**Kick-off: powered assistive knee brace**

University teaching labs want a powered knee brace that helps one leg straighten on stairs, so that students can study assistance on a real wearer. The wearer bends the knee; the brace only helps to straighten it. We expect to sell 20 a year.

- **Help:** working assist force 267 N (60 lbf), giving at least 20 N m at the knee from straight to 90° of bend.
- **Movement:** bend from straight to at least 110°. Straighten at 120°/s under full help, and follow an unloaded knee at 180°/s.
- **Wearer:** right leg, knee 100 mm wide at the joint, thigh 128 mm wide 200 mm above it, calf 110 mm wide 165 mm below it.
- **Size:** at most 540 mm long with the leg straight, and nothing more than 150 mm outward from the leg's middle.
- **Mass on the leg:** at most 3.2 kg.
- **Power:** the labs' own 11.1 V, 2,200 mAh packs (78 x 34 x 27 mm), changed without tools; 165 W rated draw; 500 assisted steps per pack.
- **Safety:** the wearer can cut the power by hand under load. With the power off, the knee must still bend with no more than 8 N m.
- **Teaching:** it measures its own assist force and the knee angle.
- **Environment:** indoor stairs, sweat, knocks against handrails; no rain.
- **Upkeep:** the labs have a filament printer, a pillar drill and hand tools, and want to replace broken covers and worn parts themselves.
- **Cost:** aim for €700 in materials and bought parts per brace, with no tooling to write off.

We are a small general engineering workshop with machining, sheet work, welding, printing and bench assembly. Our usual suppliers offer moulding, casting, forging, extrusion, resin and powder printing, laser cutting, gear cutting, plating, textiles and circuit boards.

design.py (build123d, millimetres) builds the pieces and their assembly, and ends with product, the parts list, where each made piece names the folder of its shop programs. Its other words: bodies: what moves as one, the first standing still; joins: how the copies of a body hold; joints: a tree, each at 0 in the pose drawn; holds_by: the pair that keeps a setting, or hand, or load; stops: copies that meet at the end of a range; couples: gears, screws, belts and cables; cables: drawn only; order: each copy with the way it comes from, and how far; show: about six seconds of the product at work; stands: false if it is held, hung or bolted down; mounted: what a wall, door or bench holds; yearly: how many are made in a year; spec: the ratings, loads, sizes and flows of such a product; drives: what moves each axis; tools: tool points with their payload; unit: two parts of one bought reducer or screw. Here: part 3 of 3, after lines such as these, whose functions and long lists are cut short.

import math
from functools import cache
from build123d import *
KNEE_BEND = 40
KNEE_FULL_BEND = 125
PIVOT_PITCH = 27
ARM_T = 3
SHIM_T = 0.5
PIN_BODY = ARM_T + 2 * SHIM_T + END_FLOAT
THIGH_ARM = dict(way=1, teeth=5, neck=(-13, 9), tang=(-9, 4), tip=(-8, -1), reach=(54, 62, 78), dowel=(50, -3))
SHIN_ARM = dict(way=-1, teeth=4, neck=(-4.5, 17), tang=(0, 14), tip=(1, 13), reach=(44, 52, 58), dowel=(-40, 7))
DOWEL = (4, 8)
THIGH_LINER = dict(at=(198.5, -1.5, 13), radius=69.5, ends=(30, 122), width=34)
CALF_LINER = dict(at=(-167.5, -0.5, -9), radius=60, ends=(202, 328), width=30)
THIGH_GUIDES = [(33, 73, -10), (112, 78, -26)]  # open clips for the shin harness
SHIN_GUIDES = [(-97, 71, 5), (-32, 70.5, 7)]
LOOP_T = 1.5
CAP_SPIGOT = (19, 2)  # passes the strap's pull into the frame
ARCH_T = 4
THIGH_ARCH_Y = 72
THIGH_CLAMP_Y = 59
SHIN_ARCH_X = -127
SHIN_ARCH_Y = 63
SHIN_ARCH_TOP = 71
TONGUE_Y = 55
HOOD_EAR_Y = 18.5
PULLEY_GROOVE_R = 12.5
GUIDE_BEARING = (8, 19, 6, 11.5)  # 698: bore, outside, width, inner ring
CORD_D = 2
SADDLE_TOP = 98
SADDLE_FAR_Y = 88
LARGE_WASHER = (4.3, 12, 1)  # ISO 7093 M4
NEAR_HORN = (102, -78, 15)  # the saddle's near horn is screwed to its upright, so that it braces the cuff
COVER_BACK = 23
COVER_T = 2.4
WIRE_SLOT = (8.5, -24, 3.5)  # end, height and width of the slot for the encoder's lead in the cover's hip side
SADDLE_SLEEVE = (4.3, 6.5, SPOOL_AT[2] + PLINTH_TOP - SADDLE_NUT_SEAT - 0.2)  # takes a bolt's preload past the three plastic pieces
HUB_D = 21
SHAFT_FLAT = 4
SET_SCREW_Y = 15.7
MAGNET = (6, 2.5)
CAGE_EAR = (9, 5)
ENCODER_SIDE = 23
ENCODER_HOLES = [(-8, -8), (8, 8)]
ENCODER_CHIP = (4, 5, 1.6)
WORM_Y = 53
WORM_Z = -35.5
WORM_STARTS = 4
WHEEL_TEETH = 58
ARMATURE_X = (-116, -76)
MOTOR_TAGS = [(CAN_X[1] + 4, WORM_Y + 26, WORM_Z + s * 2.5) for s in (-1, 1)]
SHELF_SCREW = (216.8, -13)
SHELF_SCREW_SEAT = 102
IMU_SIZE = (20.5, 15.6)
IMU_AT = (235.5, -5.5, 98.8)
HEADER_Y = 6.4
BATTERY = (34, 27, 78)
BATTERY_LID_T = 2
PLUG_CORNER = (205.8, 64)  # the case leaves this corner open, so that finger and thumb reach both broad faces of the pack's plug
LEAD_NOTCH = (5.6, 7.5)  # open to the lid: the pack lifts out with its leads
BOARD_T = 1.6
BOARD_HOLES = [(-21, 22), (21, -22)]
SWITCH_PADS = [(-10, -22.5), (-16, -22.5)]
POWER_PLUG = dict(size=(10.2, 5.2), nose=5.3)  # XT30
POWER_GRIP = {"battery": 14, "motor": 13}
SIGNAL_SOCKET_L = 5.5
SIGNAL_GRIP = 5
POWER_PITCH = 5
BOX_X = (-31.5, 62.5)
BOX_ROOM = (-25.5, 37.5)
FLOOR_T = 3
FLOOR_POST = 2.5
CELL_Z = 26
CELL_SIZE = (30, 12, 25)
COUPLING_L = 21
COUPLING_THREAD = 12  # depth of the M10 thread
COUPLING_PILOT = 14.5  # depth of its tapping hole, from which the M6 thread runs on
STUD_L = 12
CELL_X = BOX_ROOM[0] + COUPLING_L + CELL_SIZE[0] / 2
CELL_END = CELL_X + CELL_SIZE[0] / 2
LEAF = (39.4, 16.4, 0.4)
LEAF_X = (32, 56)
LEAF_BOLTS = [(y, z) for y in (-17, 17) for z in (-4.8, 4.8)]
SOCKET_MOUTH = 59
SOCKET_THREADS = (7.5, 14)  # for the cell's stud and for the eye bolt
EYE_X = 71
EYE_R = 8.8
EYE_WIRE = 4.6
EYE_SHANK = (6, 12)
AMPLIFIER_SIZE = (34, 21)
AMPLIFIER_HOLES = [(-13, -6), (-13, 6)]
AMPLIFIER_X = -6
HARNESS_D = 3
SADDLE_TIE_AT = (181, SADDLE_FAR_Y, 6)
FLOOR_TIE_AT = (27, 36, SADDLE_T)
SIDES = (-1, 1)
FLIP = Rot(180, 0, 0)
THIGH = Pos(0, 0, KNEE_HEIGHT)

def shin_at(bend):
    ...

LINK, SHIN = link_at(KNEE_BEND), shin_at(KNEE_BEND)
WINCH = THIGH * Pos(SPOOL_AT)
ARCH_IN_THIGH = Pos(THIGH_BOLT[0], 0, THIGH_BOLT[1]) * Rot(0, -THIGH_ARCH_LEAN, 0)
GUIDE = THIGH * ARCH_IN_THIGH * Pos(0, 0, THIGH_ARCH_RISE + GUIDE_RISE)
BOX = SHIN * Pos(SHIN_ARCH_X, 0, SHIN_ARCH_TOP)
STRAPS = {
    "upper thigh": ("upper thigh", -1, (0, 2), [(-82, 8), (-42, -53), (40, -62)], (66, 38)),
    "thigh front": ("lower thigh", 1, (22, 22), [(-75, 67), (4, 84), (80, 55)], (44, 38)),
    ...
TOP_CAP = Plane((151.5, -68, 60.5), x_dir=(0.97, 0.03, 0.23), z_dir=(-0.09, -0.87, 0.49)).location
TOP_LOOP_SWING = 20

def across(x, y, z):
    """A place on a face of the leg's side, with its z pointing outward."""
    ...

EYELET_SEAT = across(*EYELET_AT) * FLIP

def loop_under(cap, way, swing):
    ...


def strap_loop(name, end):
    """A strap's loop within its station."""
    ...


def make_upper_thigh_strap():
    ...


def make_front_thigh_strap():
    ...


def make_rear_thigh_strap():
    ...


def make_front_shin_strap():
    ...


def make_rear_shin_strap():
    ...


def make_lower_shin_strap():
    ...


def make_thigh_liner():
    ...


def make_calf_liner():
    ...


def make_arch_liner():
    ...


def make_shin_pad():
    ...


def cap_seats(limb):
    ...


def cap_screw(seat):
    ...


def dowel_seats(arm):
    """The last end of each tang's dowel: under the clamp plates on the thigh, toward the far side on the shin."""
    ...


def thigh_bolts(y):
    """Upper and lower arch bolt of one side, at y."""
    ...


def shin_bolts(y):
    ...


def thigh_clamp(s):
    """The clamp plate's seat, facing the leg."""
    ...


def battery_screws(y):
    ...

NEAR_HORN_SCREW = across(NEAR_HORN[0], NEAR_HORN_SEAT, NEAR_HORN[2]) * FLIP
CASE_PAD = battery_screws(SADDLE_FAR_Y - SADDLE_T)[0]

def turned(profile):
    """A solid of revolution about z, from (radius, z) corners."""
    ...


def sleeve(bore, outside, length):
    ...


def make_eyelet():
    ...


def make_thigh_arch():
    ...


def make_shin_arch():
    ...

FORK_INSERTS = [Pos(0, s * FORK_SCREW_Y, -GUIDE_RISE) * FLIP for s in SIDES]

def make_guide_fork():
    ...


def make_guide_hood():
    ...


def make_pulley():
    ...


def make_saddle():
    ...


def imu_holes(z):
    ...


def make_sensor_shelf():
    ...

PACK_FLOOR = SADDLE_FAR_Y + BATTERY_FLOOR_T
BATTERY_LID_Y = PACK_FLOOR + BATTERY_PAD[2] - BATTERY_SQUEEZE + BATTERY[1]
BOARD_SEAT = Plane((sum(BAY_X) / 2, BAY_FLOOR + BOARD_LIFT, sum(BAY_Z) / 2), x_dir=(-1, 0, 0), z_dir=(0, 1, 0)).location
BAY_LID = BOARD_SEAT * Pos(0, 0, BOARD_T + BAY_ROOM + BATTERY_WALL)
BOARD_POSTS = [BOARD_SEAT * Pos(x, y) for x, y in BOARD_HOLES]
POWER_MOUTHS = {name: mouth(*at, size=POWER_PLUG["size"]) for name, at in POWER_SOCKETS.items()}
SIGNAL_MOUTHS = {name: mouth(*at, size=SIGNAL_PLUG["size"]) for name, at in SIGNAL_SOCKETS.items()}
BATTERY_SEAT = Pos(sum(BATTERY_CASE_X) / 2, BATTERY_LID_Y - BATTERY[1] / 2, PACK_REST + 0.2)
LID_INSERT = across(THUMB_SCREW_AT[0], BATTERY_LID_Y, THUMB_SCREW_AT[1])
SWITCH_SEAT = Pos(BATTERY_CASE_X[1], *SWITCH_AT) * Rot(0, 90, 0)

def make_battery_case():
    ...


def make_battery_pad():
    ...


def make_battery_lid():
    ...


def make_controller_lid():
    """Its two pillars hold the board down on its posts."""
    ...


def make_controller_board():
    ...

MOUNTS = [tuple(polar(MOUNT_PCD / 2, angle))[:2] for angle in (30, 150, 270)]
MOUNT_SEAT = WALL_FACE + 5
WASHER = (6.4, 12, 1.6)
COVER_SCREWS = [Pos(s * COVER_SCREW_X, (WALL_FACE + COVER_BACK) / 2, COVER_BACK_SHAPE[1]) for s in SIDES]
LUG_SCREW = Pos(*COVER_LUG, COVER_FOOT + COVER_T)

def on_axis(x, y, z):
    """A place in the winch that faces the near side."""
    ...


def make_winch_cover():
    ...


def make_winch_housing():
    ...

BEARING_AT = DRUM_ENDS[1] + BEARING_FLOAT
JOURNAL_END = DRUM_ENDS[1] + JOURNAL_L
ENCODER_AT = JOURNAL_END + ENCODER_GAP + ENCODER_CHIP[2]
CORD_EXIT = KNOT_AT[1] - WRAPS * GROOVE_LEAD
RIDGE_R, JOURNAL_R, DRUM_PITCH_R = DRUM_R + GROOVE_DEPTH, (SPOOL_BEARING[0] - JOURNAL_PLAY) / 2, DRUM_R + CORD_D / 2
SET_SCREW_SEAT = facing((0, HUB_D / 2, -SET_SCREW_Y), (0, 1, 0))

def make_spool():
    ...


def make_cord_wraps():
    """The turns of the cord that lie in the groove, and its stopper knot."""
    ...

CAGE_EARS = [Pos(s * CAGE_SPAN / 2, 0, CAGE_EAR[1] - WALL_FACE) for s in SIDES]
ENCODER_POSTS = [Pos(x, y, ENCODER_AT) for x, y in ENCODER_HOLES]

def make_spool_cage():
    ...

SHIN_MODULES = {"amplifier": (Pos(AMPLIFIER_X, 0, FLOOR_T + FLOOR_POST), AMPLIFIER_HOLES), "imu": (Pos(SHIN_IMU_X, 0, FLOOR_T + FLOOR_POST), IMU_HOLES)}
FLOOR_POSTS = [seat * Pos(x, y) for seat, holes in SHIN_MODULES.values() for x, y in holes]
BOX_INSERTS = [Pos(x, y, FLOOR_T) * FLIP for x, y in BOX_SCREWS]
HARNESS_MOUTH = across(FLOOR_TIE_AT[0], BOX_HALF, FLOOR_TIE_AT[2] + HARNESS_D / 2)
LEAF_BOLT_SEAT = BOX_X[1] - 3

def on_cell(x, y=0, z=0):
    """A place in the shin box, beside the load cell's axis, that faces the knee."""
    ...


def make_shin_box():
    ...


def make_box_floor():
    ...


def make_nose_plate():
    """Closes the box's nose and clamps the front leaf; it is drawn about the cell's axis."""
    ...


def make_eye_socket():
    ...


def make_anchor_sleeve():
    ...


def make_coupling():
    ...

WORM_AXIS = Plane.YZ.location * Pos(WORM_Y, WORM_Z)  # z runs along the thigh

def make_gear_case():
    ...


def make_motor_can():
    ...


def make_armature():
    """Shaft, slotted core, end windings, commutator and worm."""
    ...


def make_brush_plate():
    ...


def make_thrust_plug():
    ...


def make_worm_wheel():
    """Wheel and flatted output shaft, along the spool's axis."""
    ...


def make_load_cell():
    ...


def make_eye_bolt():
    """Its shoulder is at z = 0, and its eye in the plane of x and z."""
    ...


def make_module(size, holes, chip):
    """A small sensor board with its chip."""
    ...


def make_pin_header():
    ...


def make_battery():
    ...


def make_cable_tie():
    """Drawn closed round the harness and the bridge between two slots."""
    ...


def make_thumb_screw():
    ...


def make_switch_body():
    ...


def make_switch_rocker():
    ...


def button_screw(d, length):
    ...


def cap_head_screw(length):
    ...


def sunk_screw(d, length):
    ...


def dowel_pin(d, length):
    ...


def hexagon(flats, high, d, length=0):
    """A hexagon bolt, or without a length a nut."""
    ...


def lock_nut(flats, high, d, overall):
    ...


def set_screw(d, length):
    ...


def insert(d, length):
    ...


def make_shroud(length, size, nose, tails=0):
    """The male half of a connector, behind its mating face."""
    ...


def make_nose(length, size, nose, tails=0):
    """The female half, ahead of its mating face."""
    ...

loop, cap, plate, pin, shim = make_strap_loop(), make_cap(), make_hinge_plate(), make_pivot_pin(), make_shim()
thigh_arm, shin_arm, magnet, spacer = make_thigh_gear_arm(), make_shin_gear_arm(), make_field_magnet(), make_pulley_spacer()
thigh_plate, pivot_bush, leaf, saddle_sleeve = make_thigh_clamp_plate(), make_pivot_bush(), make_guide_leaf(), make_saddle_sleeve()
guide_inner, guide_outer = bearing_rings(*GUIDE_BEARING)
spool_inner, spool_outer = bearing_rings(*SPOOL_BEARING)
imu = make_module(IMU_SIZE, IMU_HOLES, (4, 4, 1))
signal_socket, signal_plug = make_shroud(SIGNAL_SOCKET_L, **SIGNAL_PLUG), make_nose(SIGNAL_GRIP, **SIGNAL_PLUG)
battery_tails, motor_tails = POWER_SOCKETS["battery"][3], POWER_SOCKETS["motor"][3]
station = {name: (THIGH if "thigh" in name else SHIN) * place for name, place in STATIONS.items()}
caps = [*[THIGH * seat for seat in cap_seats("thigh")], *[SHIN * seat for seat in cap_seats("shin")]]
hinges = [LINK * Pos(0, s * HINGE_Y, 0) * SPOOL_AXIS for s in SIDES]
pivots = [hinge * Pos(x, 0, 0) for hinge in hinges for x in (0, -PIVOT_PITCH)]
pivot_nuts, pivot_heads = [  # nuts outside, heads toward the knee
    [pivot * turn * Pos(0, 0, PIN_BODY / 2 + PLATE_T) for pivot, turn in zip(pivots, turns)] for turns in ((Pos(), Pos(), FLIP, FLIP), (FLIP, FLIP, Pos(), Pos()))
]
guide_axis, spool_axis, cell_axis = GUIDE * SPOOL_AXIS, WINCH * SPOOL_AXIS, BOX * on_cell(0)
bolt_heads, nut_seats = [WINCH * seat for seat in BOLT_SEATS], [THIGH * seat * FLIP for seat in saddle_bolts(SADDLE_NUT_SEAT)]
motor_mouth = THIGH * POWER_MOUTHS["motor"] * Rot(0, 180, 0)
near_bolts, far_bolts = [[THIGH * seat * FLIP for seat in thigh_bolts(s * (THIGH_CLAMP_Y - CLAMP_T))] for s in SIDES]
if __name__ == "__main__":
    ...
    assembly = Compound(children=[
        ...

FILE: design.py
        *[limb * seat * FLIP * dowel_pin(*DOWEL) for limb, arm in ((THIGH, THIGH_ARM), (SHIN, SHIN_ARM)) for seat in dowel_seats(arm)],  # Tang dowel
        THIGH * Pos(THIGH_LINER["at"]) * make_thigh_liner(),  # Thigh liner-1
        SHIN * Pos(CALF_LINER["at"]) * make_calf_liner(),  # Calf liner-1
        *[hinge * Pos(-PIVOT_PITCH / 2, 0, 0) * turn * Pos(0, 0, PIN_BODY / 2) * plate for hinge in hinges for turn in (Pos(), FLIP)],  # Hinge plate
        *[pivot * pin for pivot in pivots],  # Pivot pin
        *[seat * button_screw(4, 16) for seat in pivot_heads],  # Pivot screw
        *[seat * lock_nut(7, 3.2, 4, 5) for seat in pivot_nuts],  # Pivot nut
        *[pivot * Pos(0, 0, -ARM_T / 2) * pivot_bush for pivot in pivots],  # Pivot bush
        *[pivot * turn * Pos(0, 0, PIN_BODY / 2 - SHIM_T) * shim for pivot in pivots for turn in (Pos(), FLIP)],  # Shim
        SHIN * EYELET_SEAT * make_eyelet(),  # Eyelet-1
        station["upper thigh"] * make_upper_thigh_strap(),  # Upper thigh strap-1
        station["lower thigh"] * make_front_thigh_strap(),  # Front thigh strap-1
        station["lower thigh"] * make_rear_thigh_strap(),  # Rear thigh strap-1
        station["upper shin"] * make_front_shin_strap(),  # Front shin strap-1
        station["upper shin"] * make_shin_pad(),  # Shin pad-1
        station["upper shin"] * make_rear_shin_strap(),  # Rear shin strap-1
        station["lower shin"] * make_lower_shin_strap(),  # Lower shin strap-1
        *[station[STRAPS[name][0]] * strap_loop(name, end) * Pos(0, 0, -LOOP_T / 2) * loop for name in STRAPS for end in (0, 1)],  # Strap loop
        THIGH * loop_under(TOP_CAP, -1, TOP_LOOP_SWING) * Pos(0, 0, -LOOP_T / 2) * loop,  # Strap loop-13
        *[seat * cap for seat in caps],  # Cap
        *[seat * Pos(0, 0, -CAP_SPIGOT[1]) * FLIP * insert(3, 4) for seat in caps],  # Cap insert
        *[cap_screw(seat) * button_screw(3, 8) for seat in caps],  # Cap screw
        THIGH * ARCH_IN_THIGH * make_thigh_arch(),  # Thigh arch-1
        *[THIGH * thigh_clamp(s) * thigh_plate for s in SIDES],  # Thigh clamp plate
        *[seat * sunk_screw(5, 25) for seat in (*near_bolts, far_bolts[0])],  # Long arch bolt
        far_bolts[1] * sunk_screw(5, 10),  # Short arch bolt-1
        THIGH * thigh_bolts(THIGH_CLAMP_Y)[1] * FLIP * insert(5, 7),  # Frame insert-1
        *[THIGH * seat * lock_nut(8, 4.7, 5, 6.2) for seat in (*thigh_bolts(-THIGH_ARCH_Y), thigh_bolts(THIGH_ARCH_Y)[0])],  # Arch nut
        SHIN * Pos(SHIN_ARCH_X, 0, 0) * make_shin_arch(),  # Shin arch-1
        SHIN * Pos(SHIN_ARCH_X, 0, 0) * make_arch_liner(),  # Arch liner-1
        *[SHIN * seat * FLIP * sunk_screw(5, 16) for s in SIDES for seat in shin_bolts(s * TONGUE_Y)],  # Arch bolt
        *[SHIN * seat * lock_nut(8, 4.7, 5, 6.2) for s in SIDES for seat in shin_bolts(s * SHIN_ARCH_Y)],  # Arch nut
        GUIDE * make_guide_fork(),  # Guide fork-1
        *[GUIDE * seat * insert(4, 6) for seat in FORK_INSERTS],  # Fork insert
        *[GUIDE * seat * Pos(0, 0, ARCH_T) * button_screw(4, 10) for seat in FORK_INSERTS],  # Fork screw
        GUIDE * make_guide_hood(),  # Guide hood-1
        guide_axis * make_pulley(),  # Pulley-1
        guide_axis * Pos(0, 0, -GUIDE_BEARING[2] / 2) * guide_inner,  # Pulley bearing inner ring-1
        guide_axis * Pos(0, 0, -GUIDE_BEARING[2] / 2) * guide_outer,  # Pulley bearing outer ring-1
        *[guide_axis * turn * Pos(0, 0, GUIDE_BEARING[2] / 2) * spacer for turn in (Pos(), FLIP)],  # Pulley spacer
        guide_axis * Pos(0, 0, HOOD_EAR_Y) * Rot(0, 0, 30) * hexagon(13, 5.3, 8, 50),  # Guide bolt-1
        guide_axis * FLIP * Pos(0, 0, HOOD_EAR_Y) * lock_nut(13, 6.8, 8, 9.2),  # Guide nut-1
        THIGH * make_saddle(),  # Saddle-1

        *[THIGH * seat * insert(4, 6) for seat in (across(*NEAR_HORN) * FLIP, battery_screws(SADDLE_FAR_Y)[1])],  # Saddle insert
        THIGH * CASE_PAD * insert(4, 6),  # Pad insert-1
        THIGH * NEAR_HORN_SCREW * button_screw(4, 16),  # Near horn screw-1
        WINCH * make_winch_housing(),  # Winch housing-1
        *[seat * Pos(0, 0, -SADDLE_SLEEVE[2]) * saddle_sleeve for seat in bolt_heads],  # Saddle sleeve
        *[seat * sleeve(*LARGE_WASHER) for seat in (*bolt_heads, *nut_seats)],  # Saddle washer
        *[seat * Pos(0, 0, LARGE_WASHER[2]) * button_screw(4, 30) for seat in bolt_heads],  # Saddle screw
        *[seat * Pos(0, 0, LARGE_WASHER[2]) * lock_nut(7, 3.2, 4, 5) for seat in nut_seats],  # Saddle nut
        WINCH * make_gear_case(),  # Gear case-1
        WINCH * make_motor_can(),  # Motor can-1
        *[WINCH * WORM_AXIS * Pos(0, 0, ARMATURE_X[0]) * Rot(0, 0, angle) * magnet for angle in (25, 205)],  # Field magnet
        WINCH * make_brush_plate(),  # Brush plate-1
        WINCH * make_thrust_plug(),  # Thrust plug-1
        WINCH * make_armature(),  # Armature-1
        spool_axis * make_worm_wheel(),  # Worm wheel-1
        *[WINCH * on_axis(x, MOUNT_SEAT, z) * sleeve(*WASHER) for x, z in MOUNTS],  # Motor washer
        *[WINCH * on_axis(x, MOUNT_SEAT - WASHER[2], z) * button_screw(6, 16) for x, z in MOUNTS],  # Motor screw
        spool_axis * make_spool(),  # Spool-1
        spool_axis * SET_SCREW_SEAT * Pos(0, 0, SHAFT_FLAT + 6 - HUB_D / 2) * set_screw(6, 6),  # Spool set screw-1
        spool_axis * make_cord_wraps(),  # Cord wraps-1
        spool_axis * Pos(0, 0, JOURNAL_END - MAGNET[1]) * turned([(0, 0), (MAGNET[0] / 2, 0), (MAGNET[0] / 2, MAGNET[1]), (0, MAGNET[1])]),  # Encoder magnet-1
        spool_axis * make_spool_cage(),  # Spool cage-1
        spool_axis * Pos(0, 0, BEARING_AT) * spool_inner,  # Spool bearing inner ring-1
        spool_axis * Pos(0, 0, BEARING_AT) * spool_outer,  # Spool bearing outer ring-1
        *[spool_axis * ear * Pos(0, 0, -CAGE_EAR[1]) * insert(3, 5) for ear in CAGE_EARS],  # Wall insert
        *[spool_axis * ear * cap_head_screw(10) for ear in CAGE_EARS],  # Cage screw
        *[spool_axis * post * insert(3, 4) for post in ENCODER_POSTS],  # Encoder insert
        spool_axis * Pos(0, 0, ENCODER_AT + BOARD_T) * Rot(0, 180, 90) * make_module((ENCODER_SIDE, ENCODER_SIDE), ENCODER_HOLES, ENCODER_CHIP),  # Spool encoder-1
        *[spool_axis * post * Pos(0, 0, BOARD_T) * button_screw(3, 6) for post in ENCODER_POSTS],  # Encoder screw
        THIGH * BOARD_SEAT * make_controller_board(),  # Controller board-1
        THIGH * POWER_MOUTHS["battery"] * make_shroud(battery_tails + 2, **POWER_PLUG, tails=battery_tails),  # Battery socket-1
        THIGH * POWER_MOUTHS["battery"] * make_nose(POWER_GRIP["battery"], **POWER_PLUG),  # Battery plug-1
        motor_mouth * make_nose(motor_tails + 2, **POWER_PLUG, tails=motor_tails),  # Motor socket-1
        motor_mouth * make_shroud(POWER_GRIP["motor"], **POWER_PLUG),  # Motor plug-1
        *[THIGH * seat * signal_socket for seat in SIGNAL_MOUTHS.values()],  # Signal socket
        BOX * HARNESS_MOUTH * signal_socket,  # Harness socket-1
        *[seat * signal_plug for seat in (*[THIGH * seat for seat in SIGNAL_MOUTHS.values()], BOX * HARNESS_MOUTH)],  # Signal plug
        *[THIGH * post * insert(3, 4) for post in BOARD_POSTS],  # Board insert
        THIGH * make_controller_lid(),  # Controller lid-1
        *[THIGH * BAY_LID * Pos(at) * button_screw(3, 16) for at in BOARD_HOLES],  # Controller screw
        WINCH * make_winch_cover(),  # Winch cover-1
        *[WINCH * seat * Pos(0, 0, -COVER_T) * insert(3, 5) for seat in COVER_SCREWS],  # Wall insert
        *[WINCH * seat * cap_head_screw(8) for seat in COVER_SCREWS],  # Cover screw
        WINCH * LUG_SCREW * Pos(0, 0, -COVER_T) * insert(3, 4),  # Lug insert-1
        WINCH * LUG_SCREW * button_screw(3, 6),  # Lug screw-1
        THIGH * make_sensor_shelf(),  # Sensor shelf-1
        THIGH * Pos(*SHELF_SCREW, SADDLE_TOP) * insert(3, 4),  # Shelf insert-1
        THIGH * Pos(*SHELF_SCREW, SHELF_SCREW_SEAT) * cap_head_screw(8),  # Shelf screw-1
        THIGH * Pos(IMU_AT) * imu,  # Inertial sensor-1
        THIGH * Pos(IMU_AT) * Pos(0, HEADER_Y, BOARD_T) * make_pin_header(),  # Pin header-1
        *[THIGH * seat * insert(3, 4) for seat in imu_holes(0)],  # Board insert
        *[THIGH * seat * button_screw(3, 6) for seat in imu_holes(BOARD_T)],  # Board screw
        THIGH * make_battery_case(),  # Battery case-1
        THIGH * across(BATTERY_SEAT.position.X, PACK_FLOOR, BATTERY_SEAT.position.Z + BATTERY[2] / 2) * make_battery_pad(),  # Battery pad-1
        THIGH * BATTERY_SEAT * make_battery(),  # Battery-1
        THIGH * make_battery_lid(),  # Battery lid-1
        THIGH * LID_INSERT * insert(3, 4),  # Lid insert-1
        THIGH * LID_INSERT * Pos(0, 0, BATTERY_LID_T) * make_thumb_screw(),  # Lid screw-1
        THIGH * battery_screws(PACK_FLOOR)[0] * sunk_screw(4, 12),  # Battery case screw-1
        THIGH * battery_screws(PACK_FLOOR)[1] * sunk_screw(4, 8),  # Short case screw-1
        THIGH * SWITCH_SEAT * make_switch_body(),  # Stop switch-1
        THIGH * SWITCH_SEAT * make_switch_rocker(),  # Stop switch rocker-1
        BOX * make_shin_box(),  # Shin box-1
        BOX * make_box_floor(),  # Box floor-1
        *[BOX * seat * insert(4, 6) for seat in BOX_INSERTS],  # Box insert
        *[BOX * seat * Pos(0, 0, FLOOR_T + ARCH_T) * button_screw(4, 12) for seat in BOX_INSERTS],  # Box screw
        cell_axis * Pos(0, 0, BOX_X[0]) * FLIP * Rot(0, 0, 90) * hexagon(16, 6.4, 10, 16),  # Anchor bolt-1
        cell_axis * Pos(0, 0, BOX_X[0]) * make_anchor_sleeve(),  # Anchor sleeve-1
        cell_axis * Pos(0, 0, BOX_ROOM[0]) * Rot(0, 0, 30) * make_coupling(),  # Coupling-1
        *[BOX * Pos(CELL_X, 0, CELL_Z) * Rot(0, s * 90, 0) * Pos(0, 0, (CELL_SIZE[0] + STUD_L) / 2) * set_screw(6, STUD_L) for s in SIDES],  # Cell stud
        BOX * Pos(CELL_X, 0, CELL_Z) * make_load_cell(),  # Load cell-1
        cell_axis * make_eye_socket(),  # Eye socket-1
        *[cell_axis * Pos(0, 0, x) * leaf for x in (LEAF_X[0] - LEAF[2], LEAF_X[1])],  # Guide leaf
        BOX * on_cell(BOX_X[1]) * make_nose_plate(),  # Nose plate-1
        *[BOX * on_cell(LEAF_BOLT_SEAT, y, z) * cap_head_screw(35) for y, z in LEAF_BOLTS],  # Leaf bolt
        *[BOX * on_cell(LEAF_X[0] - LEAF[2], y, z) * FLIP * Rot(0, 0, 30) * lock_nut(5.5, 2.4, 3, 4) for y, z in LEAF_BOLTS],  # Leaf nut
        BOX * on_cell(SOCKET_MOUTH) * make_eye_bolt(),  # Eye bolt-1
        *[seat * make_cable_tie() for seat in (THIGH * across(*SADDLE_TIE_AT), BOX * Pos(FLOOR_TIE_AT))],  # Cable tie
        BOX * SHIN_MODULES["amplifier"][0] * make_module(AMPLIFIER_SIZE, AMPLIFIER_HOLES, (10, 4, 1.6)),  # Bridge amplifier-1
        BOX * SHIN_MODULES["imu"][0] * imu,  # Inertial sensor-2
        *[BOX * post * insert(3, 4) for post in FLOOR_POSTS],  # Board insert
        *[BOX * post * Pos(0, 0, BOARD_T) * button_screw(3, 6) for post in FLOOR_POSTS],  # Board screw
    ])


def at(place, *point):
    """A point of a place, in the product's frame."""
    return [round(v, 3) for v in (place * Pos(*point)).position]


def way(place, *vector):
    return [round(v, 4) for v in (place * Pos(*vector)).position - place.position]


def copies(name, *numbers):
    return [f"{name}-{n}" for n in numbers]


def thread(d, pitch, start, end, male=False):
    return {"male": male, "d": d, "pitch": pitch, "from": list(start), "to": list(end)}


def put(names, come=None, travel=40, **more):
    return {"put": [names] if isinstance(names, str) else names, **({"from": come, "travel": travel} if come else {}), **more}


def group(name, *steps):
    return {"group": name, "steps": list(steps)}


def made(name, material, finish, **more):
    return {name: {"folder": name.lower().replace(" ", "_"), "material": material, "finish": finish, **more}}


def bought(spec, *names, **more):
    return {name: {"bought": spec, **more} for name in names}


UP, DOWN, NEAR, FAR, HIP, KNEE = [0, 0, 1], [0, 0, -1], [0, -1, 0], [0, 1, 0], [1, 0, 0], [-1, 0, 0]
FRONT, BACK, SHIN_UP, ANKLE = way(SHIN, 0, 0, 1), way(SHIN, 0, 0, -1), way(SHIN, 1, 0, 0), way(SHIN, -1, 0, 0)
STRAP_NAMES = ["Upper thigh strap", "Front thigh strap", "Rear thigh strap", "Front shin strap", "Rear shin strap", "Lower shin strap"]
CAP_PLACES = [*[THIGH * seat for seat in cap_seats("thigh")], *[SHIN * seat for seat in cap_seats("shin")]]
CAP_LOOPS = [[1], [2], [3, 5], [4, 6], [13], [7, 9], [8, 10], [11], [12]]
GEARMOTOR = "brushed DC motor 12 V 100 W with back-drivable four-start worm gearbox 14.5:1, 278 rpm free, 215 rpm at 4.4 N m and 15 A, shaft 10 mm"
GEARMOTOR_COPIES = ["Gear case-1", "Motor can-1", "Field magnet-1", "Field magnet-2", "Brush plate-1", "Thrust plug-1", "Armature-1", "Worm wheel-1"]
BLACK_PRINT, FRAME_BLACK, WEBBING = "#0e0e0f plastic", "#1c1c1e plastic", "#2b2b2c fabric"


def cap_steps(*numbers):
    steps = []
    for n in numbers:
        out, into = way(CAP_PLACES[n - 1], 0, 0, 1), way(CAP_PLACES[n - 1], 0, 0, -1)
        steps += [
            group(f"cap {n}", put(f"Cap-{n}"), put(f"Cap insert-{n}", into, 10)),
            *[put(loop, out, 20) for loop in copies("Strap loop", *CAP_LOOPS[n - 1])], put(f"@cap {n}", out, 20), put(f"Cap screw-{n}", into, 20),
        ]
    return steps


def hinge_steps(s):
    n, out, into = (s + 1) // 2, [0, s, 0], [0, -s, 0]
    return [
        put(copies("Pivot pin", 2 * n + 1, 2 * n + 2), out, 15),
        put(copies("Shim", 4 * n + 1, 4 * n + 3), NEAR, 15), put(copies("Shim", 4 * n + 2, 4 * n + 4), FAR, 15),
        put(f"Hinge plate-{2 * n + 1}", NEAR, 15), put(f"Hinge plate-{2 * n + 2}", FAR, 15),
        put(copies("Pivot screw", 2 * n + 1, 2 * n + 2), into, 20), put(copies("Pivot nut", 2 * n + 1, 2 * n + 2), out, 15),
    ]


def cord_span(bend):
    """The cord from the pulley's crown to the eye, with the knee bent by so many degrees."""
    eye = (GUIDE.inverse() * shin_at(bend) * Pos(SHIN_ARCH_X + EYE_X + EYE_R, 0, SHIN_ARCH_TOP + CELL_Z)).position
    wrap = math.atan2(-eye.X, eye.Z) - math.acos(PULLEY_PITCH_R / eye.length)
    return PULLEY_PITCH_R * wrap + math.sqrt(eye.length**2 - PULLEY_PITCH_R**2)


# The cord leaves the top of the drum, runs over the pulley and drops to the eye.
PULLEY_PITCH_R = PULLEY_GROOVE_R + CORD_D / 2
EYE_TIP = at(BOX, EYE_X + EYE_R - (EYE_WIRE + CORD_D) / 2, 0, CELL_Z)
CORD_START = WINCH * Rot(0, -3, 0) * Pos(0, -CORD_EXIT, DRUM_PITCH_R)
PULLEY_WRAP = (37, 10, -16)
CORD_DROP = GUIDE * Rot(0, PULLEY_WRAP[-1], 0)
CORD_PULL = 267
CORD_PER_DEGREE = (cord_span(KNEE_FULL_BEND) - cord_span(0)) / KNEE_FULL_BEND
SPOOL_PER_PIVOT = 2 * CORD_PER_DEGREE / math.radians(DRUM_PITCH_R)
PIVOT_RANGE = [-KNEE_BEND / 2, (KNEE_FULL_BEND - KNEE_BEND) / 2]

LEAD_D = 2.2
PAIR_D = 1.2
MODULE_TOP = FLOOR_T + FLOOR_POST + BOARD_T
MODULE_EDGE = MODULE_TOP - BOARD_T / 2
SOCKET_WAYS = 2.5  # from the harness socket's middle to each of its two leads
POLES = [(1, "red rubber"), (-1, "black rubber")]


def cable(d, finish, *legs):
    """A cable along legs of (body, place, points); at each point it is tangent to the circle through its neighbours."""
    stops = [(body, (place * Pos(point)).position) for body, place, points in legs for point in points]
    runs = [b - a for (_, a), (_, b) in zip(stops, stops[1:])]
    ways = [(a / a.length**2 + b / b.length**2).normalized() for a, b in zip([runs[0], *runs], [*runs, runs[-1]])]
    return {"d": d, "finish": finish, "through": [[body, [round(v, 2) for v in point], [round(v, 3) for v in heading]] for (body, point), heading in zip(stops, ways)]}


def twisted_pairs(apart, *legs):
    """A four-core sensor lead: the supply pair and the signal pair, side by side."""
    return [cable(PAIR_D, "black rubber", *[(body, Pos(Vector(apart) * s * PAIR_D / 2) * place, points) for body, place, points in legs]) for s in SIDES]


def pole(name, s):
    """The back of a power plug, at its plus (1) or minus (-1) pole."""
    return "thigh", THIGH * POWER_MOUTHS[name], [(s * POWER_PITCH / 2, 0, POWER_GRIP[name] + out) for out in (0, 1)]


def pack_lead(s, *loop):
    """A silicone lead from the pack's plug, in an open loop that lets the plug be drawn, to the notch in the pack's room."""
    x, y, top = PLUG_CORNER[0] - LEAD_NOTCH[0] / 2 + s * (LEAD_D / 2 + 0.2), BATTERY_LID_Y - LEAD_NOTCH[1] / 2, BATTERY_SEAT.position.Z + BATTERY[2]
    return cable(LEAD_D, dict(POLES)[s], pole("battery", s), ("thigh", THIGH, [*loop, (x, y, top + 1), (x, y, top)]))


def signal_lead(name, r):
    """From a signal plug, in a bow of radius r, over the end of the bay toward the gearmotor."""
    bow = [(0, r * (math.cos(a) - 1), SIGNAL_GRIP + 1 + r * math.sin(a)) for a in (k * math.pi / 4 for k in range(5))]
    return "thigh", THIGH * SIGNAL_MOUTHS[name], [(0, 0, SIGNAL_GRIP), *bow, (0, -2 * r, SIGNAL_GRIP)]


def motor_tag(n):
    x, y, z = MOTOR_TAGS[n]
    return "thigh", WINCH, [(x + 11, y + 9, z + 5), (x + 1, y, z), (x, y, z)]


def switch_lead(n, *between):
    """From a tab of the stop switch to its pad on the board."""
    tab = [(-out, SIDES[n] * 3.5, -23) for out in (3.15, 4)]
    return cable(LEAD_D, "red rubber", ("thigh", THIGH * SWITCH_SEAT, tab), ("thigh", THIGH, between), ("thigh", THIGH * BOARD_SEAT, [(*SWITCH_PADS[n], BOARD_T + LEAD_D / 4)]))


def socket_tail(s):
    """The back of the harness socket, where the lead to the inertial sensor (1) or to the amplifier (-1) leaves it."""
    return "shin", BOX * Pos(s * SOCKET_WAYS, 0, 0) * HARNESS_MOUTH, [(0, 0, -SIGNAL_SOCKET_L - out) for out in (0, 1)]


def through_guide(guide):
    x, y, z = guide
    return [(x + 3, y, z), (x - 3, y, z)]


product = {
    "name": "Powered assistive knee brace",
    "yearly": 20,
    "pieces": {
        **made("Thigh frame", "PA12", FRAME_BLACK),
        **made("Shin frame", "PA12", FRAME_BLACK),
        **made("Thigh gear arm", "stainless steel 420", "blackened steel"),
        **made("Shin gear arm", "stainless steel 420", "blackened steel"),
        **made("Hinge plate", "aluminium 6061-T6", "#343436 anodised aluminium"),
        **made("Pivot pin", "stainless steel 303", "stainless steel"),
        **made("Pivot bush", "phosphor bronze", "bronze"),
        **made("Shim", "acetal (POM)", "black plastic"),
        **made("Eyelet", "brass C360", "brass"),
        **{name: spec for strap in STRAP_NAMES for name, spec in made(strap, "fabric", WEBBING).items()},
        **{name: spec for pad in ("Thigh liner", "Calf liner", "Arch liner", "Shin pad") for name, spec in made(pad, "foam", "black foam").items()},
        **made("Strap loop", "stainless spring steel 301", "blackened steel"),
        **made("Cap", "PA12", "#45453a plastic"),
        **made("Thigh arch", "aluminium 6061-T6", "aluminium"),
        **made("Shin arch", "aluminium 6061-T6", "aluminium"),
        **made("Thigh clamp plate", "aluminium 6061-T6", "aluminium"),
        **made("Guide fork", "PLA", BLACK_PRINT),
        **made("Guide hood", "PLA", BLACK_PRINT),
        **made("Saddle", "PETG", BLACK_PRINT),  # plain PLA would creep under the winch's bolts
        **made("Winch housing", "PA12", BLACK_PRINT),  # sintered solid: a filament print would part between its layers at the foot of the wall
        **made("Spool cage", "PA12", BLACK_PRINT),  # sintered with the housing: the bearing's load would part a filament print's layers at the ears
        **made("Winch cover", "PLA", BLACK_PRINT),
        **made("Sensor shelf", "PLA", BLACK_PRINT),
        **made("Battery case", "PETG", BLACK_PRINT),
        **made("Battery lid", "PETG", BLACK_PRINT),
        **made("Controller lid", "PETG", BLACK_PRINT),
        **made("Shin box", "PLA", "#333334 plastic"),
        **made("Box floor", "PLA", "#333334 plastic"),
        **made("Nose plate", "PLA", "#333334 plastic"),
        **made("Pulley", "acetal (POM)", "light grey plastic"),
        **made("Pulley spacer", "aluminium 6061-T6", "aluminium"),
        **made("Saddle sleeve", "aluminium 6061-T6", "aluminium"),
        **made("Spool", "aluminium 7075-T6", "aluminium", threads=[thread(6, 1, (0, HUB_D / 2, -SET_SCREW_Y), (0, SHAFT_FLAT, -SET_SCREW_Y))]),
        **made("Coupling", "aluminium 6061-T6", "aluminium", threads=[thread(10, 1.5, (0, 0, 0), (0, 0, COUPLING_THREAD)), thread(6, 1, (0, 0, COUPLING_L), (0, 0, COUPLING_PILOT))]),
        **made("Anchor sleeve", "aluminium 6061-T6", "aluminium"),
        **made("Eye socket", "stainless steel 303", "stainless steel", threads=[
            thread(6, 1, (0, 0, CELL_END), (0, 0, CELL_END + SOCKET_THREADS[0])), thread(EYE_SHANK[0], 1, (0, 0, SOCKET_MOUTH), (0, 0, SOCKET_MOUTH - SOCKET_THREADS[1])),
        ]),
        **made("Guide leaf", "stainless spring steel 301", "stainless steel"),
        **made("Battery pad", "foam", "dark grey foam"),
        **made("Controller board", "FR4", "green"),
        **bought(GEARMOTOR, "Gear case", material="aluminium A380", finish="#9a9a9a paint", grams=210, threads=[thread(6, 1, (x, COVER_BACK, z), (x, COVER_BACK + 11, z)) for x, z in MOUNTS]),
        **bought(GEARMOTOR, "Motor can", material="steel", finish="black paint", grams=270),
        **bought(GEARMOTOR, "Field magnet", material="ferrite", finish="dark grey", grams=75),
        **bought(GEARMOTOR, "Brush plate", material="phenolic", finish="brown plastic", grams=12),
        **bought(GEARMOTOR, "Thrust plug", material="steel", finish="zinc steel", grams=4),
        **bought(GEARMOTOR, "Armature", material="steel", finish="copper", grams=390),
        **bought(GEARMOTOR, "Worm wheel", material="steel", finish="steel", grams=70),
        # The wraps on the drum and the first of the cables are one cord, spliced to the eye
        **bought("cord, braided HMPE 2 mm, 3.5 kN", "Cord wraps", material="fabric", finish="#f2efb8 fabric", grams=2),
        **bought("BEARING 698", "Pulley bearing inner ring", "Pulley bearing outer ring"),
        **bought("BEARING 688", "Spool bearing inner ring", "Spool bearing outer ring"),
        **bought("MAGNET 6x2.5", "Encoder magnet"),
        **bought("AS5600 magnetic encoder module, 12 bit, 5 V, I2C", "Spool encoder", material="FR4", finish="white plastic", grams=3),
        **bought("MPU-6050 inertial sensor module, 5 V, I2C", "Inertial sensor", material="FR4", finish="#12203c plastic", grams=2),
        **bought("HX711 bridge amplifier module, 5 V, 80 Hz", "Bridge amplifier", material="FR4", finish="green plastic", grams=4),
        **bought("sensor module header strip, 8 pins at 2.54 mm", "Pin header", material="brass", finish="nickel", grams=0.5),
        **bought("S-type load cell 50 kg, M6, 30 x 25 x 12", "Load cell", material="stainless steel", finish="stainless steel", grams=55, threads=[thread(6, 1, (s * CELL_SIZE[0] / 2, 0, 0), (s * (CELL_SIZE[0] / 2 - 9), 0, 0)) for s in SIDES]),
        **bought("collared eye bolt M6 x 12, eye 13 inside, forged alloy steel", "Eye bolt", material="alloy steel 42CrMo4", finish="blackened steel", grams=12, threads=[thread(EYE_SHANK[0], 1, (0, 0, 0), (0, 0, -EYE_SHANK[1]), male=True)]),
        **bought("lithium polymer battery 3S 11.1 V 2200 mAh 25C, 78 x 34 x 27, with 20 A balancing protection board and its own thermistor", "Battery", material="lithium polymer", finish="#2a4f9a plastic", grams=150),
        **bought("round rocker switch, hole 23, on-off, 20 A 12 V DC", "Stop switch", material="pa6", finish="black plastic", grams=6),
        **bought("round rocker switch, hole 23, on-off, 20 A 12 V DC", "Stop switch rocker", material="pc", finish="red plastic", grams=2.5),
        **bought("XT30PW-M board connector, 2 poles, 15 A, 30 A peak", "Battery socket", material="pa6", finish="yellow plastic", grams=1.2),
        **bought("XT30U-F cable plug, 2 poles, 15 A, 30 A peak", "Battery plug", material="pa6", finish="yellow plastic", grams=0.9),
        **bought("XT30PW-F board connector, 2 poles, 15 A, 30 A peak", "Motor socket", material="pa6", finish="yellow plastic", grams=1.2),
        **bought("XT30U-M cable plug, 2 poles, 15 A, 30 A peak", "Motor plug", material="pa6", finish="yellow plastic", grams=0.9),
        **bought("cable tie 2.5 x 100, nylon, 80 N", "Cable tie", material="pa66", finish="black plastic", grams=0.3, flexible=True),
        **bought("Molex PicoBlade 53048-0610 board connector, 6 ways, 1 A", "Signal socket", material="pa6", finish="white plastic", grams=0.15),
        **bought("Molex PicoBlade 51047-0600 cable socket, 6 ways, 1 A", "Harness socket", material="pa6", finish="white plastic", grams=0.15),
        **bought("Molex PicoBlade 51021-0600 cable plug, 6 ways, 1 A", "Signal plug", material="pa6", finish="white plastic", grams=0.1),
        **bought("knurled thumb screw M3 x 6, with collar, head 12 x 7.5", "Lid screw", material="stainless steel 303", finish="stainless steel", grams=3.5, threads=[thread(3, 0.5, (0, 0, 0), (0, 0, -6), male=True)]),
        **bought("large or penny washer ISO7093 M4, 12 x 1, zinc steel", "Saddle washer", material="mild steel", finish="zinc steel", grams=0.77),
        **bought("ISO2338 4x8", "Tang dowel"),
        **bought("ISO7089 M6", "Motor washer"),
        **bought("INSERT M3x4", "Cap insert", "Board insert", "Lug insert", "Shelf insert", "Encoder insert", "Lid insert"),
        **bought("INSERT M3x5", "Wall insert"),
        **bought("INSERT M4x6", "Fork insert", "Pad insert", "Saddle insert", "Box insert"),
        **bought("INSERT M5x7", "Frame insert"),
        **bought("ISO7380 M3x6", "Board screw", "Lug screw", "Encoder screw"),
        **bought("ISO7380 M3x8", "Cap screw"),
        **bought("ISO7380 M3x16", "Controller screw"),
        **bought("ISO10642 M4x8", "Short case screw"),
        **bought("ISO10642 M4x12", "Battery case screw"),
        **bought("ISO7380 M4x10", "Fork screw"),
        **bought("ISO7380 M4x12", "Box screw"),
        **bought("ISO7380 M4x16", "Near horn screw"),
        **bought("ISO7380 M4x16", "Pivot screw", finish="stainless steel"),
        **bought("ISO7380 M4x30", "Saddle screw"),
        **bought("ISO10642 M5x10", "Short arch bolt", finish="zinc steel"),
        **bought("ISO10642 M5x16", "Arch bolt", finish="zinc steel"),
        **bought("ISO10642 M5x25", "Long arch bolt", finish="zinc steel"),
        **bought("ISO7380 M6x16", "Motor screw"),
        **bought("ISO4762 M3x8", "Cover screw", "Shelf screw", finish="zinc steel"),
        **bought("ISO4762 M3x10", "Cage screw"),
        **bought("ISO4762 M3x35", "Leaf bolt"),
        **bought("ISO4026 M6x6", "Spool set screw"),
        **bought("ISO4026 M6x12", "Cell stud"),
        **bought("ISO4017 M8x50", "Guide bolt"),
        **bought("ISO4017 M10x16", "Anchor bolt"),
        **bought("ISO10511 M3", "Leaf nut"),
        **bought("ISO10511 M4", "Saddle nut"),
        **bought("ISO10511 M4", "Pivot nut", finish="stainless steel"),
        **bought("ISO7040 M5", "Arch nut"),
        **bought("ISO7040 M8", "Guide nut"),
    },
    "bodies": {
        "thigh": ["Thigh frame-1"],
        "hinge links": [*copies("Hinge plate", *range(1, 5)), *copies("Pivot pin", *range(1, 5)), *copies("Pivot screw", *range(1, 5)), *copies("Pivot nut", *range(1, 5)), *copies("Shim", *range(1, 9))],
        "shin": [
            "Shin frame-1", *copies("Shin gear arm", 1, 2), *copies("Pivot bush", 2, 4), "Eyelet-1", *[f"{name}-1" for name in STRAP_NAMES[3:]], *copies("Strap loop", *range(7, 13)),
            *[copy for name in ("Cap", "Cap insert", "Cap screw") for copy in copies(name, *range(6, 10))],
            "Calf liner-1", "Arch liner-1", "Shin pad-1", *copies("Tang dowel", 3, 4), "Shin arch-1", *copies("Arch bolt", *range(1, 5)), *copies("Arch nut", *range(4, 8)),
            "Shin box-1", "Box floor-1", *copies("Box insert", *range(1, 5)), *copies("Box screw", *range(1, 5)),
            "Anchor bolt-1", "Anchor sleeve-1", "Coupling-1", *copies("Cell stud", 1, 2), "Load cell-1", "Eye socket-1", "Eye bolt-1", "Nose plate-1",
            *copies("Guide leaf", 1, 2), *copies("Leaf bolt", *range(1, 5)), *copies("Leaf nut", *range(1, 5)),
            "Harness socket-1", "Signal plug-4", "Cable tie-2", "Bridge amplifier-1", "Inertial sensor-2", *copies("Board insert", *range(5, 9)), *copies("Board screw", *range(3, 7)),
        ],
        "spool": ["Worm wheel-1", "Spool-1", "Spool set screw-1", "Cord wraps-1", "Encoder magnet-1", "Spool bearing inner ring-1"],
        "armature": ["Armature-1"],
        "pulley": ["Pulley-1", "Pulley bearing outer ring-1"],
        "rocker": ["Stop switch rocker-1"],
    },
    "joins": [
        *[[f"{limb} gear arm-{n}", f"{limb} frame-1", "glue"] for limb in ("Thigh", "Shin") for n in (1, 2)],
        *[[f"Tang dowel-{2 * k + n}", f"{limb} frame-1", "glue"] for k, limb in enumerate(("Thigh", "Shin")) for n in (1, 2)],
        ["Thigh liner-1", "Thigh frame-1", "glue"],
        ["Calf liner-1", "Shin frame-1", "glue"],
        ["Arch liner-1", "Shin arch-1", "glue"],
        ["Shin pad-1", "Front shin strap-1", "glue"],
        *[[f"Pivot bush-{2 * side + n}", f"{limb} gear arm-{side + 1}", "press"] for side in (0, 1) for n, limb in ((1, "Thigh"), (2, "Shin"))],
        ["Eyelet-1", "Shin frame-1", "glue"],
        # Each strap folds through two loops that swivel under their caps; its short end is sewn down into an eye and its long end closes by hook and loop
        *[[f"{name}-1", f"Strap loop-{2 * n + end}", "tie"] for n, name in enumerate(STRAP_NAMES) for end in (1, 2)],
        # The knurled inserts are melted in, and every screw or stud without a lock nut goes in with threadlocker
        *[[f"Cap insert-{n}", f"Cap-{n}", "press"] for n in range(1, 10)],
        *[[copy, host, "press"] for host, inserts in {
            "Thigh frame-1": ["Frame insert-1", "Pad insert-1"],
            "Guide fork-1": copies("Fork insert", 1, 2),
            "Saddle-1": ["Shelf insert-1", *copies("Saddle insert", 1, 2)],
            "Winch housing-1": [*copies("Wall insert", 1, 2, 3, 4), "Lug insert-1"],
            "Spool cage-1": copies("Encoder insert", 1, 2),
            "Battery case-1": [*copies("Board insert", 1, 2), "Lid insert-1"],
            "Sensor shelf-1": copies("Board insert", 3, 4),
            "Shin box-1": copies("Box insert", 1, 2, 3, 4),
            "Box floor-1": copies("Board insert", 5, 6, 7, 8),
        }.items() for copy in inserts],
        ["Pulley bearing outer ring-1", "Pulley-1", "press"],
        # The cage is screwed home while the epoxy round this ring is wet, so the bearing sets itself in line with the gearmotor's shaft; the journal floats in it
        ["Spool bearing outer ring-1", "Spool cage-1", "glue"],
        ["Encoder magnet-1", "Spool-1", "glue"],
        ["Cord wraps-1", "Spool-1", "tie"],  # knotted through the drum, and wound round it
        ["Pin header-1", "Inertial sensor-1", "solder"],
        *[[socket, "Controller board-1", "solder"] for socket in ("Battery socket-1", "Motor socket-1", *copies("Signal socket", 1, 2, 3))],
        # The plugs hold by their sprung contacts and pull out by hand
        *[[f"{kind} plug-{n}", f"{kind} socket-{n}", "press"] for kind, count in (("Battery", 1), ("Motor", 1), ("Signal", 3)) for n in range(1, count + 1)],
        ["Signal plug-4", "Harness socket-1", "press"],
        ["Harness socket-1", "Box floor-1", "glue"],
        ["Stop switch-1", "Battery case-1", "snap"],
        ["Battery pad-1", "Battery case-1", "glue"],
        ["Cable tie-1", "Saddle-1", "tie"],
        ["Cable tie-2", "Box floor-1", "tie"],
    ],
    "joints": [
        {"name": "knee upper pivot", "type": "hinge", "on": "thigh", "moves": "hinge links", "at": at(THIGH, 0, 0, 0), "axis": NEAR, "range": PIVOT_RANGE},
        {"name": "knee lower pivot", "type": "hinge", "on": "hinge links", "moves": "shin", "at": at(SHIN, 0, 0, 0), "axis": NEAR, "range": PIVOT_RANGE},
        {"name": "spool", "type": "hinge", "on": "thigh", "moves": "spool", "at": at(WINCH, 0, 0, 0), "axis": NEAR, "range": [end * SPOOL_PER_PIVOT for end in PIVOT_RANGE]},
        {"name": "worm", "type": "hinge", "on": "thigh", "moves": "armature", "at": at(WINCH, 0, WORM_Y, WORM_Z), "axis": HIP},
        {"name": "guide pulley", "type": "hinge", "on": "thigh", "moves": "pulley", "at": at(GUIDE, 0, 0, 0), "axis": NEAR},
        {"name": "stop switch", "type": "hinge", "on": "thigh", "moves": "rocker", "at": at(THIGH * SWITCH_SEAT, 0, 0, 0), "axis": way(SWITCH_SEAT, -1, 0, 0), "range": [0, 20], "holds_by": ["Stop switch rocker-1", "Stop switch-1"]},
    ],
    "stops": [{"joint": "knee upper pivot", "at": end, "between": ["Thigh gear arm-1", "Shin gear arm-1"]} for end in PIVOT_RANGE],
    "couples": [
        {"follows": "worm", "drive": "spool", "ratio": WHEEL_TEETH / WORM_STARTS, "between": ["Armature-1", "Worm wheel-1"], "unit": True},
        # The cord only pulls, and its lever runs from 115 mm at 20 degrees to 53 mm at full bend; the wearer bends the knee and the ratio is the mean
        {"follows": "knee lower pivot", "drive": "spool", "ratio": 1 / SPOOL_PER_PIVOT, "cable": True},
        {"follows": "knee upper pivot", "drive": "knee lower pivot", "ratio": 1, "between": ["Thigh gear arm-1", "Shin gear arm-1"]},
    ],
    # Peak is what the gate driver's 18.75 A chopping limit gives: 350 N in the cord, under the load cell's 490 N.
    # Speed is the free speed at the pack's 11.1 V, 420 mm of cord a second, with which the winch follows the swinging leg; at the full pull it winds 300 mm a second.
    "drives": [{"joint": "spool", "by": ["Motor can-1", "Armature-1"], "rated": 4.4, "peak": 5.6, "speed": 1500, "brake": False}],
    "tools": [{"on": "Shin frame-1", "at": at(SHIN, -166, 0, 0), "payload_kg": 14}],

    # Rail 11.1 V (3S pack, 24 Wh or some 1,000 strokes at the full pull; it unplugs, and is charged off the leg to 12.3 V, which leaves room for what a descent feeds back): 20 A fuse, then the stop switch (20 A), then the bridge.
    # Rail 5 V: the board's AP63205 step-down converter (2 A), for the ATmega328P, the sensors, two lamps and the low-charge buzzer, which draw 70 mA.
    # Motor (15 A rated): by two 1.5 mm2 leads from four N-channel MOSFETs (30 A). Their DRV8701E gate driver rectifies synchronously and chops at 18.75 A on a 2 milliohm shunt, whatever the program does.
    # It has no brake and the worm doesn't lock: after the stop switch, a blown fuse or a flat pack the bridge is open, and some 45 N in the cord (5 N m at the knee) unwinds the winch.
    # No slack is paid out: between lifts and on level ground the winch follows the knee both ways by the inertial sensors, and the load cell trims it to 10 N in the cord.
    # Spool encoder: I2C input, by the encoder lead; after each start the driver sleeps until the mode button is pressed, then the winch takes up the cord and counts from the knee angle that the inertial sensors give.
    # Thigh inertial sensor: I2C address 0x68, by the thigh lead.
    # Shin box: by the six-core shin harness across the far hinge, plugged at both ends. Two four-core leads leave its socket, each with 5 V and ground (ways 1 and 2):
    # one with SDA and SCL (ways 3 and 4) to the shin inertial sensor (address 0x69), one with CELL_DATA and CELL_CLOCK (ways 5 and 6) to the bridge amplifier.
    # Load cell: by its own four-core lead to the bridge amplifier. Stop switch: by two 1.5 mm2 leads; it opens the 11.1 V rail, and so cuts the motor and frees the knee.
    "cables": [
        {"d": CORD_D, "finish": "#f2efb8 fabric", "through": [
            ["spool", at(CORD_START, 0, 0, 0), way(CORD_START, -1, 0, 0)],
            ["thigh", at(CORD_START, -DRUM_PITCH_R, 0, 0), way(CORD_START, -1, 0, 0)],
            *[["thigh", at(GUIDE * Rot(0, angle, 0), 0, 0, PULLEY_PITCH_R), way(GUIDE * Rot(0, angle, 0), -1, 0, 0)] for angle in PULLEY_WRAP],
            ["shin", EYE_TIP, way(CORD_DROP, -1, 0, 0)],
        ]},
        pack_lead(1, (193.5, 100.5, 67.5), (190.5, 107, 68), (192.5, 112.5, 71.5), (199, 115.5, 72)),
        pack_lead(-1, (196.5, 96.5, 67), (188.5, 99.5, 69), (188.5, 109, 77), (197.5, 117.5, 72)),
        switch_lead(0, (211.5, 98.6, 86.5)),
        switch_lead(1, (212.8, 105.6, 83.8), (215.8, 100.2, 89.2)),
        *[cable(LEAD_D, finish, pole("motor", s), motor_tag((s + 1) // 2)) for s, finish in POLES],
        *twisted_pairs((0.8, 0, 0.8), signal_lead("encoder", 7), ("thigh", WINCH, [
            (14, 81, -8), (22, 77, -22), (28, 64, -27), (29, 42, -27), (30.5, 23, -25), (29.5, 14.5, WIRE_SLOT[1]), (24, WIRE_SLOT[0] + 2, WIRE_SLOT[1]),
            (17.5, 6, -24), (12, -10, -25), (4, -22, -21), (0, -ENCODER_AT - BOARD_T / 2, -15), (0, -ENCODER_AT - BOARD_T / 2, -ENCODER_SIDE / 2),
        ])),
        *twisted_pairs(HIP, signal_lead("thigh", 7), ("thigh", WINCH, [(26, 81, -18), (28, 73, -34), (28, 56, -39), (28, 32, -40), (36, 14, -41.5)]), ("thigh", THIGH * Pos(IMU_AT), [(-6, 11, 0.8), (-6, IMU_SIZE[1] / 2, 0.8)])),
        cable(
            HARNESS_D, "black rubber", signal_lead("shin", 10),
            ("thigh", WINCH, [(1, 75, -25), (1, 73.5, -55), (0, 77, -76), (-2, 86.5, -97), (-8, 90, -120)]),
            ("thigh", THIGH * across(*SADDLE_TIE_AT), [(0, y, HARNESS_D / 2) for y in (-3, 0, 3)]),
            ("thigh", WINCH, [(-14, 90.5, -153), (-31, 90, -166), (-56, 81, -169)]),
            ("thigh", THIGH, [*through_guide(THIGH_GUIDES[1]), (90, 80, -22), (67.5, 82, -15), (50, 79.5, -11), *through_guide(THIGH_GUIDES[0])]),
            ("hinge links", LINK, [(-PIVOT_PITCH / 2, 90, 0)]),
            ("shin", SHIN, [*through_guide(SHIN_GUIDES[1]), (-47, 74.5, 7), (-64, 76, 7), (-82, 74, 5.5), *through_guide(SHIN_GUIDES[0]), (-111, 72, 14), (-114, 68, 42), (-110, 61, 64), (-103, 50, 74.5)]),
            ("shin", BOX * Pos(FLOOR_TIE_AT), [(0, y, HARNESS_D / 2) for y in (3, 0)]), ("shin", BOX * HARNESS_MOUTH, [(0, 0, SIGNAL_GRIP)]),
        ),
        *twisted_pairs(SHIN_UP, socket_tail(1), ("shin", BOX, [(FLOOR_TIE_AT[0] + SOCKET_WAYS, IMU_SIZE[1] / 2 + out, MODULE_EDGE) for out in (1, 0)])),
        *twisted_pairs(FRONT, socket_tail(-1), ("shin", BOX, [(22.5, 11.4, 5.6), *[(AMPLIFIER_X + AMPLIFIER_SIZE[0] / 2 + out, 9.4, MODULE_EDGE) for out in (7, 2, 0)]])),
        *twisted_pairs(FRONT, ("shin", BOX, [(CELL_X, -CELL_SIZE[1] / 2, 20), (CELL_X - 0.1, -6.8, 19.9), (CELL_X - 3.4, -10.3, 17.6), (CELL_X - 9, -7.6, 12.6), (CELL_X - 13.5, -4, MODULE_TOP)])),
    ],
    "order": [
        put("Thigh frame-1"),
        put("Frame insert-1", NEAR, 15), put("Pad insert-1", FAR, 15),
        put(copies("Thigh gear arm", 1, 2), KNEE, 70), put("Tang dowel-1", FAR, 15), put("Tang dowel-2", NEAR, 15), put(copies("Pivot bush", 1, 3), NEAR, 10),
        *cap_steps(1, 2, 4, 5),
        group("pulley", put("Pulley-1"), put(["Pulley bearing outer ring-1", "Pulley bearing inner ring-1"], NEAR, 15)),
        group(
            "guide",
            put("Guide fork-1"), put(copies("Fork insert", 1, 2), way(GUIDE, 0, 0, -1), 15), put("Thigh arch-1", way(GUIDE, 0, 0, -1), 150),
            put(copies("Fork screw", 1, 2), way(GUIDE, 0, 0, -1), 20), put("@pulley", way(GUIDE, 0, 0, 1)), put("Guide hood-1", way(GUIDE, 0, 0, 1)),
            put("Pulley spacer-1", NEAR, 20), put("Pulley spacer-2", FAR, 20), put("Guide bolt-1", NEAR, 60), put("Guide nut-1", FAR, 20),
        ),
        put("@guide", way(GUIDE, 0, 0, 1), 60),
        put("Thigh clamp plate-1", FAR, 20), put("Thigh clamp plate-2", NEAR, 20),
        put(copies("Long arch bolt", 1, 2), FAR, 30), put(["Long arch bolt-3", "Short arch bolt-1"], NEAR, 30),
        put(copies("Arch nut", 1, 2), NEAR, 20), put("Arch nut-3", FAR, 20),
        *cap_steps(3),
        group("load train", put("Load cell-1"), put("Cell stud-1", ANKLE, 20), put("Cell stud-2", SHIN_UP, 20), put("Coupling-1", ANKLE, 20)),
        group(
            "box floor",
            put("Box floor-1"), put(copies("Board insert", 5, 6, 7, 8), FRONT, 15), put(["Bridge amplifier-1", "Inertial sensor-2", "Harness socket-1"], FRONT, 15), put(copies("Board screw", 3, 4, 5, 6), FRONT, 15),
        ),
        group(
            "shin box",
            put("Shin box-1"), put(copies("Box insert", 1, 2, 3, 4), BACK, 15), put("@load train", BACK), put("Anchor sleeve-1", ANKLE, 15), put("Anchor bolt-1", ANKLE, 30),
            put("Guide leaf-1", BACK), put("Eye socket-1", SHIN_UP), put("Guide leaf-2", SHIN_UP, 15), put("Nose plate-1", SHIN_UP, 15),
            put(copies("Leaf nut", 2, 4), BACK), put(copies("Leaf nut", 1, 3), BACK), put(copies("Leaf bolt", 1, 2, 3, 4), SHIN_UP), put("Eye bolt-1", SHIN_UP, 20), put("@box floor", BACK, 20),
            put("Shin arch-1", BACK, 130), put(copies("Box screw", 1, 2, 3, 4), BACK, 20), put("Arch liner-1", BACK, 25),
        ),
        group(
            "shin",
            put("Shin frame-1"), put(copies("Shin gear arm", 1, 2), SHIN_UP, 50), put(copies("Tang dowel", 3, 4), FAR, 15), put(copies("Pivot bush", 2, 4), NEAR, 10),
            put("Eyelet-1", NEAR, 15), *cap_steps(6, 7, 8, 9), put("Calf liner-1", FRONT, 20), put("@shin box", FRONT, 100),
            put(copies("Arch bolt", 1, 2), FAR, 30), put(copies("Arch bolt", 3, 4), NEAR, 30), put(copies("Arch nut", 4, 5), NEAR, 20), put(copies("Arch nut", 6, 7), FAR, 20),
        ),
        put("@shin", way(LINK, -1, 0, 0), 60),
        *hinge_steps(-1), *hinge_steps(1),
        group("saddle", put("Saddle-1"), put("Shelf insert-1", UP, 15), put(copies("Saddle insert", 1, 2), FAR, 15)),
        put("@saddle", UP, 150), put("Near horn screw-1", FAR, 25),
        group("housing", put("Winch housing-1"), put(copies("Wall insert", 1, 2), NEAR, 15), put([*copies("Wall insert", 3, 4), "Lug insert-1"], UP, 15)),
        put("@housing", UP, 60), put(copies("Saddle sleeve", 1, 2, 3, 4), UP, 30), put(copies("Saddle washer", 1, 2, 3, 4), UP, 15), put(copies("Saddle screw", 1, 2, 3, 4), UP),
        put(copies("Saddle washer", 5, 6, 7, 8), DOWN, 15), put(copies("Saddle nut", 1, 2, 3, 4), DOWN, 15), put("Thigh liner-1", DOWN, 20),
        put(GEARMOTOR_COPIES, FAR, 50), put(copies("Motor washer", 1, 2, 3), NEAR, 15), put(copies("Motor screw", 1, 2, 3), NEAR, 30),
        group("thigh sensor", put("Inertial sensor-1"), put("Pin header-1", UP, 15)),
        group("shelf", put("Sensor shelf-1"), put(copies("Board insert", 3, 4), UP, 15), put("@thigh sensor", FAR, 20), put(copies("Board screw", 1, 2), UP, 15)),
        put("@shelf", HIP), put("Shelf screw-1", UP, 15),
        group("spool", put("Spool-1"), put("Encoder magnet-1", NEAR, 10), put("Cord wraps-1", in_place="wound")),
        put("@spool", NEAR), put("Spool set screw-1", UP, 25),
        group("cage", put("Spool cage-1"), put(copies("Encoder insert", 1, 2), NEAR, 10), put(["Spool bearing outer ring-1", "Spool bearing inner ring-1"], FAR, 45)),
        put("@cage", NEAR, 50), put(copies("Cage screw", 1, 2), NEAR, 20), put("Spool encoder-1", NEAR, 20), put(copies("Encoder screw", 1, 2), NEAR, 20),
        put("Winch cover-1", NEAR, 80), put([*copies("Cover screw", 1, 2), "Lug screw-1"], UP, 15),
        group("board", put("Controller board-1"), put(["Battery socket-1", "Motor socket-1", *copies("Signal socket", 1, 2, 3)], FAR, 15)),
        group(
            "case",
            put("Battery case-1"), put([*copies("Board insert", 1, 2), "Lid insert-1"], FAR), put(["Stop switch-1", "Stop switch rocker-1"], HIP, 30),
            put("@board", FAR, 20), put("Controller lid-1", FAR, 20), put(copies("Controller screw", 1, 2), FAR, 20),
        ),
        put("@case", FAR), put(["Battery case screw-1", "Short case screw-1"], FAR), put("Battery pad-1", FAR),
        put("Motor plug-1", KNEE, 15), put(copies("Signal plug", 1, 2, 3), UP, 10), put("Signal plug-4", FAR, 5), put(copies("Cable tie", 1, 2), in_place="tied"),
        put("Battery-1", FAR), put("Battery lid-1", path=[[0, 0, 2.5], [0, 20, 0]]), put("Lid screw-1", FAR, 15), put("Battery plug-1", path=[[0, 0, -8], [-30, 0, 0]]),
        *[put(f"{name}-1", in_place="threaded") for name in STRAP_NAMES], put("Shin pad-1", BACK, 25),
    ],
    "show": [
        {"move": {"spool": 35 * SPOOL_PER_PIVOT * 0.7}, "seconds": 1.5},
        {"move": {"spool": PIVOT_RANGE[0] * SPOOL_PER_PIVOT * 0.95}, "seconds": 1.5},
        {"move": {"spool": 35 * SPOOL_PER_PIVOT * 0.7}, "seconds": 2},
        {"move": {"spool": 0}, "seconds": 1},
    ],
    "stands": False,
    "mounted": ["Thigh frame-1"],  # strapped to the wearer's thigh
    "spec": {
        "grams": 2500,
        "volts": 11.1,
        "watts": 165,
        "loads": [
            {"on": "Eye bolt-1", "newtons": CORD_PULL, "way": way(CORD_DROP, 1, 0, 0), "at": EYE_TIP},
            {"on": "Pulley-1", "newtons": round(2 * CORD_PULL * math.sin(math.radians(PULLEY_WRAP[0] - PULLEY_WRAP[-1]) / 2)), "way": way(GUIDE * Rot(0, PULLEY_WRAP[1], 0), 0, 0, -1)},
            {"on": "Spool-1", "newtons": CORD_PULL, "way": way(CORD_START, -1, 0, 0)},
        ],
    },
}
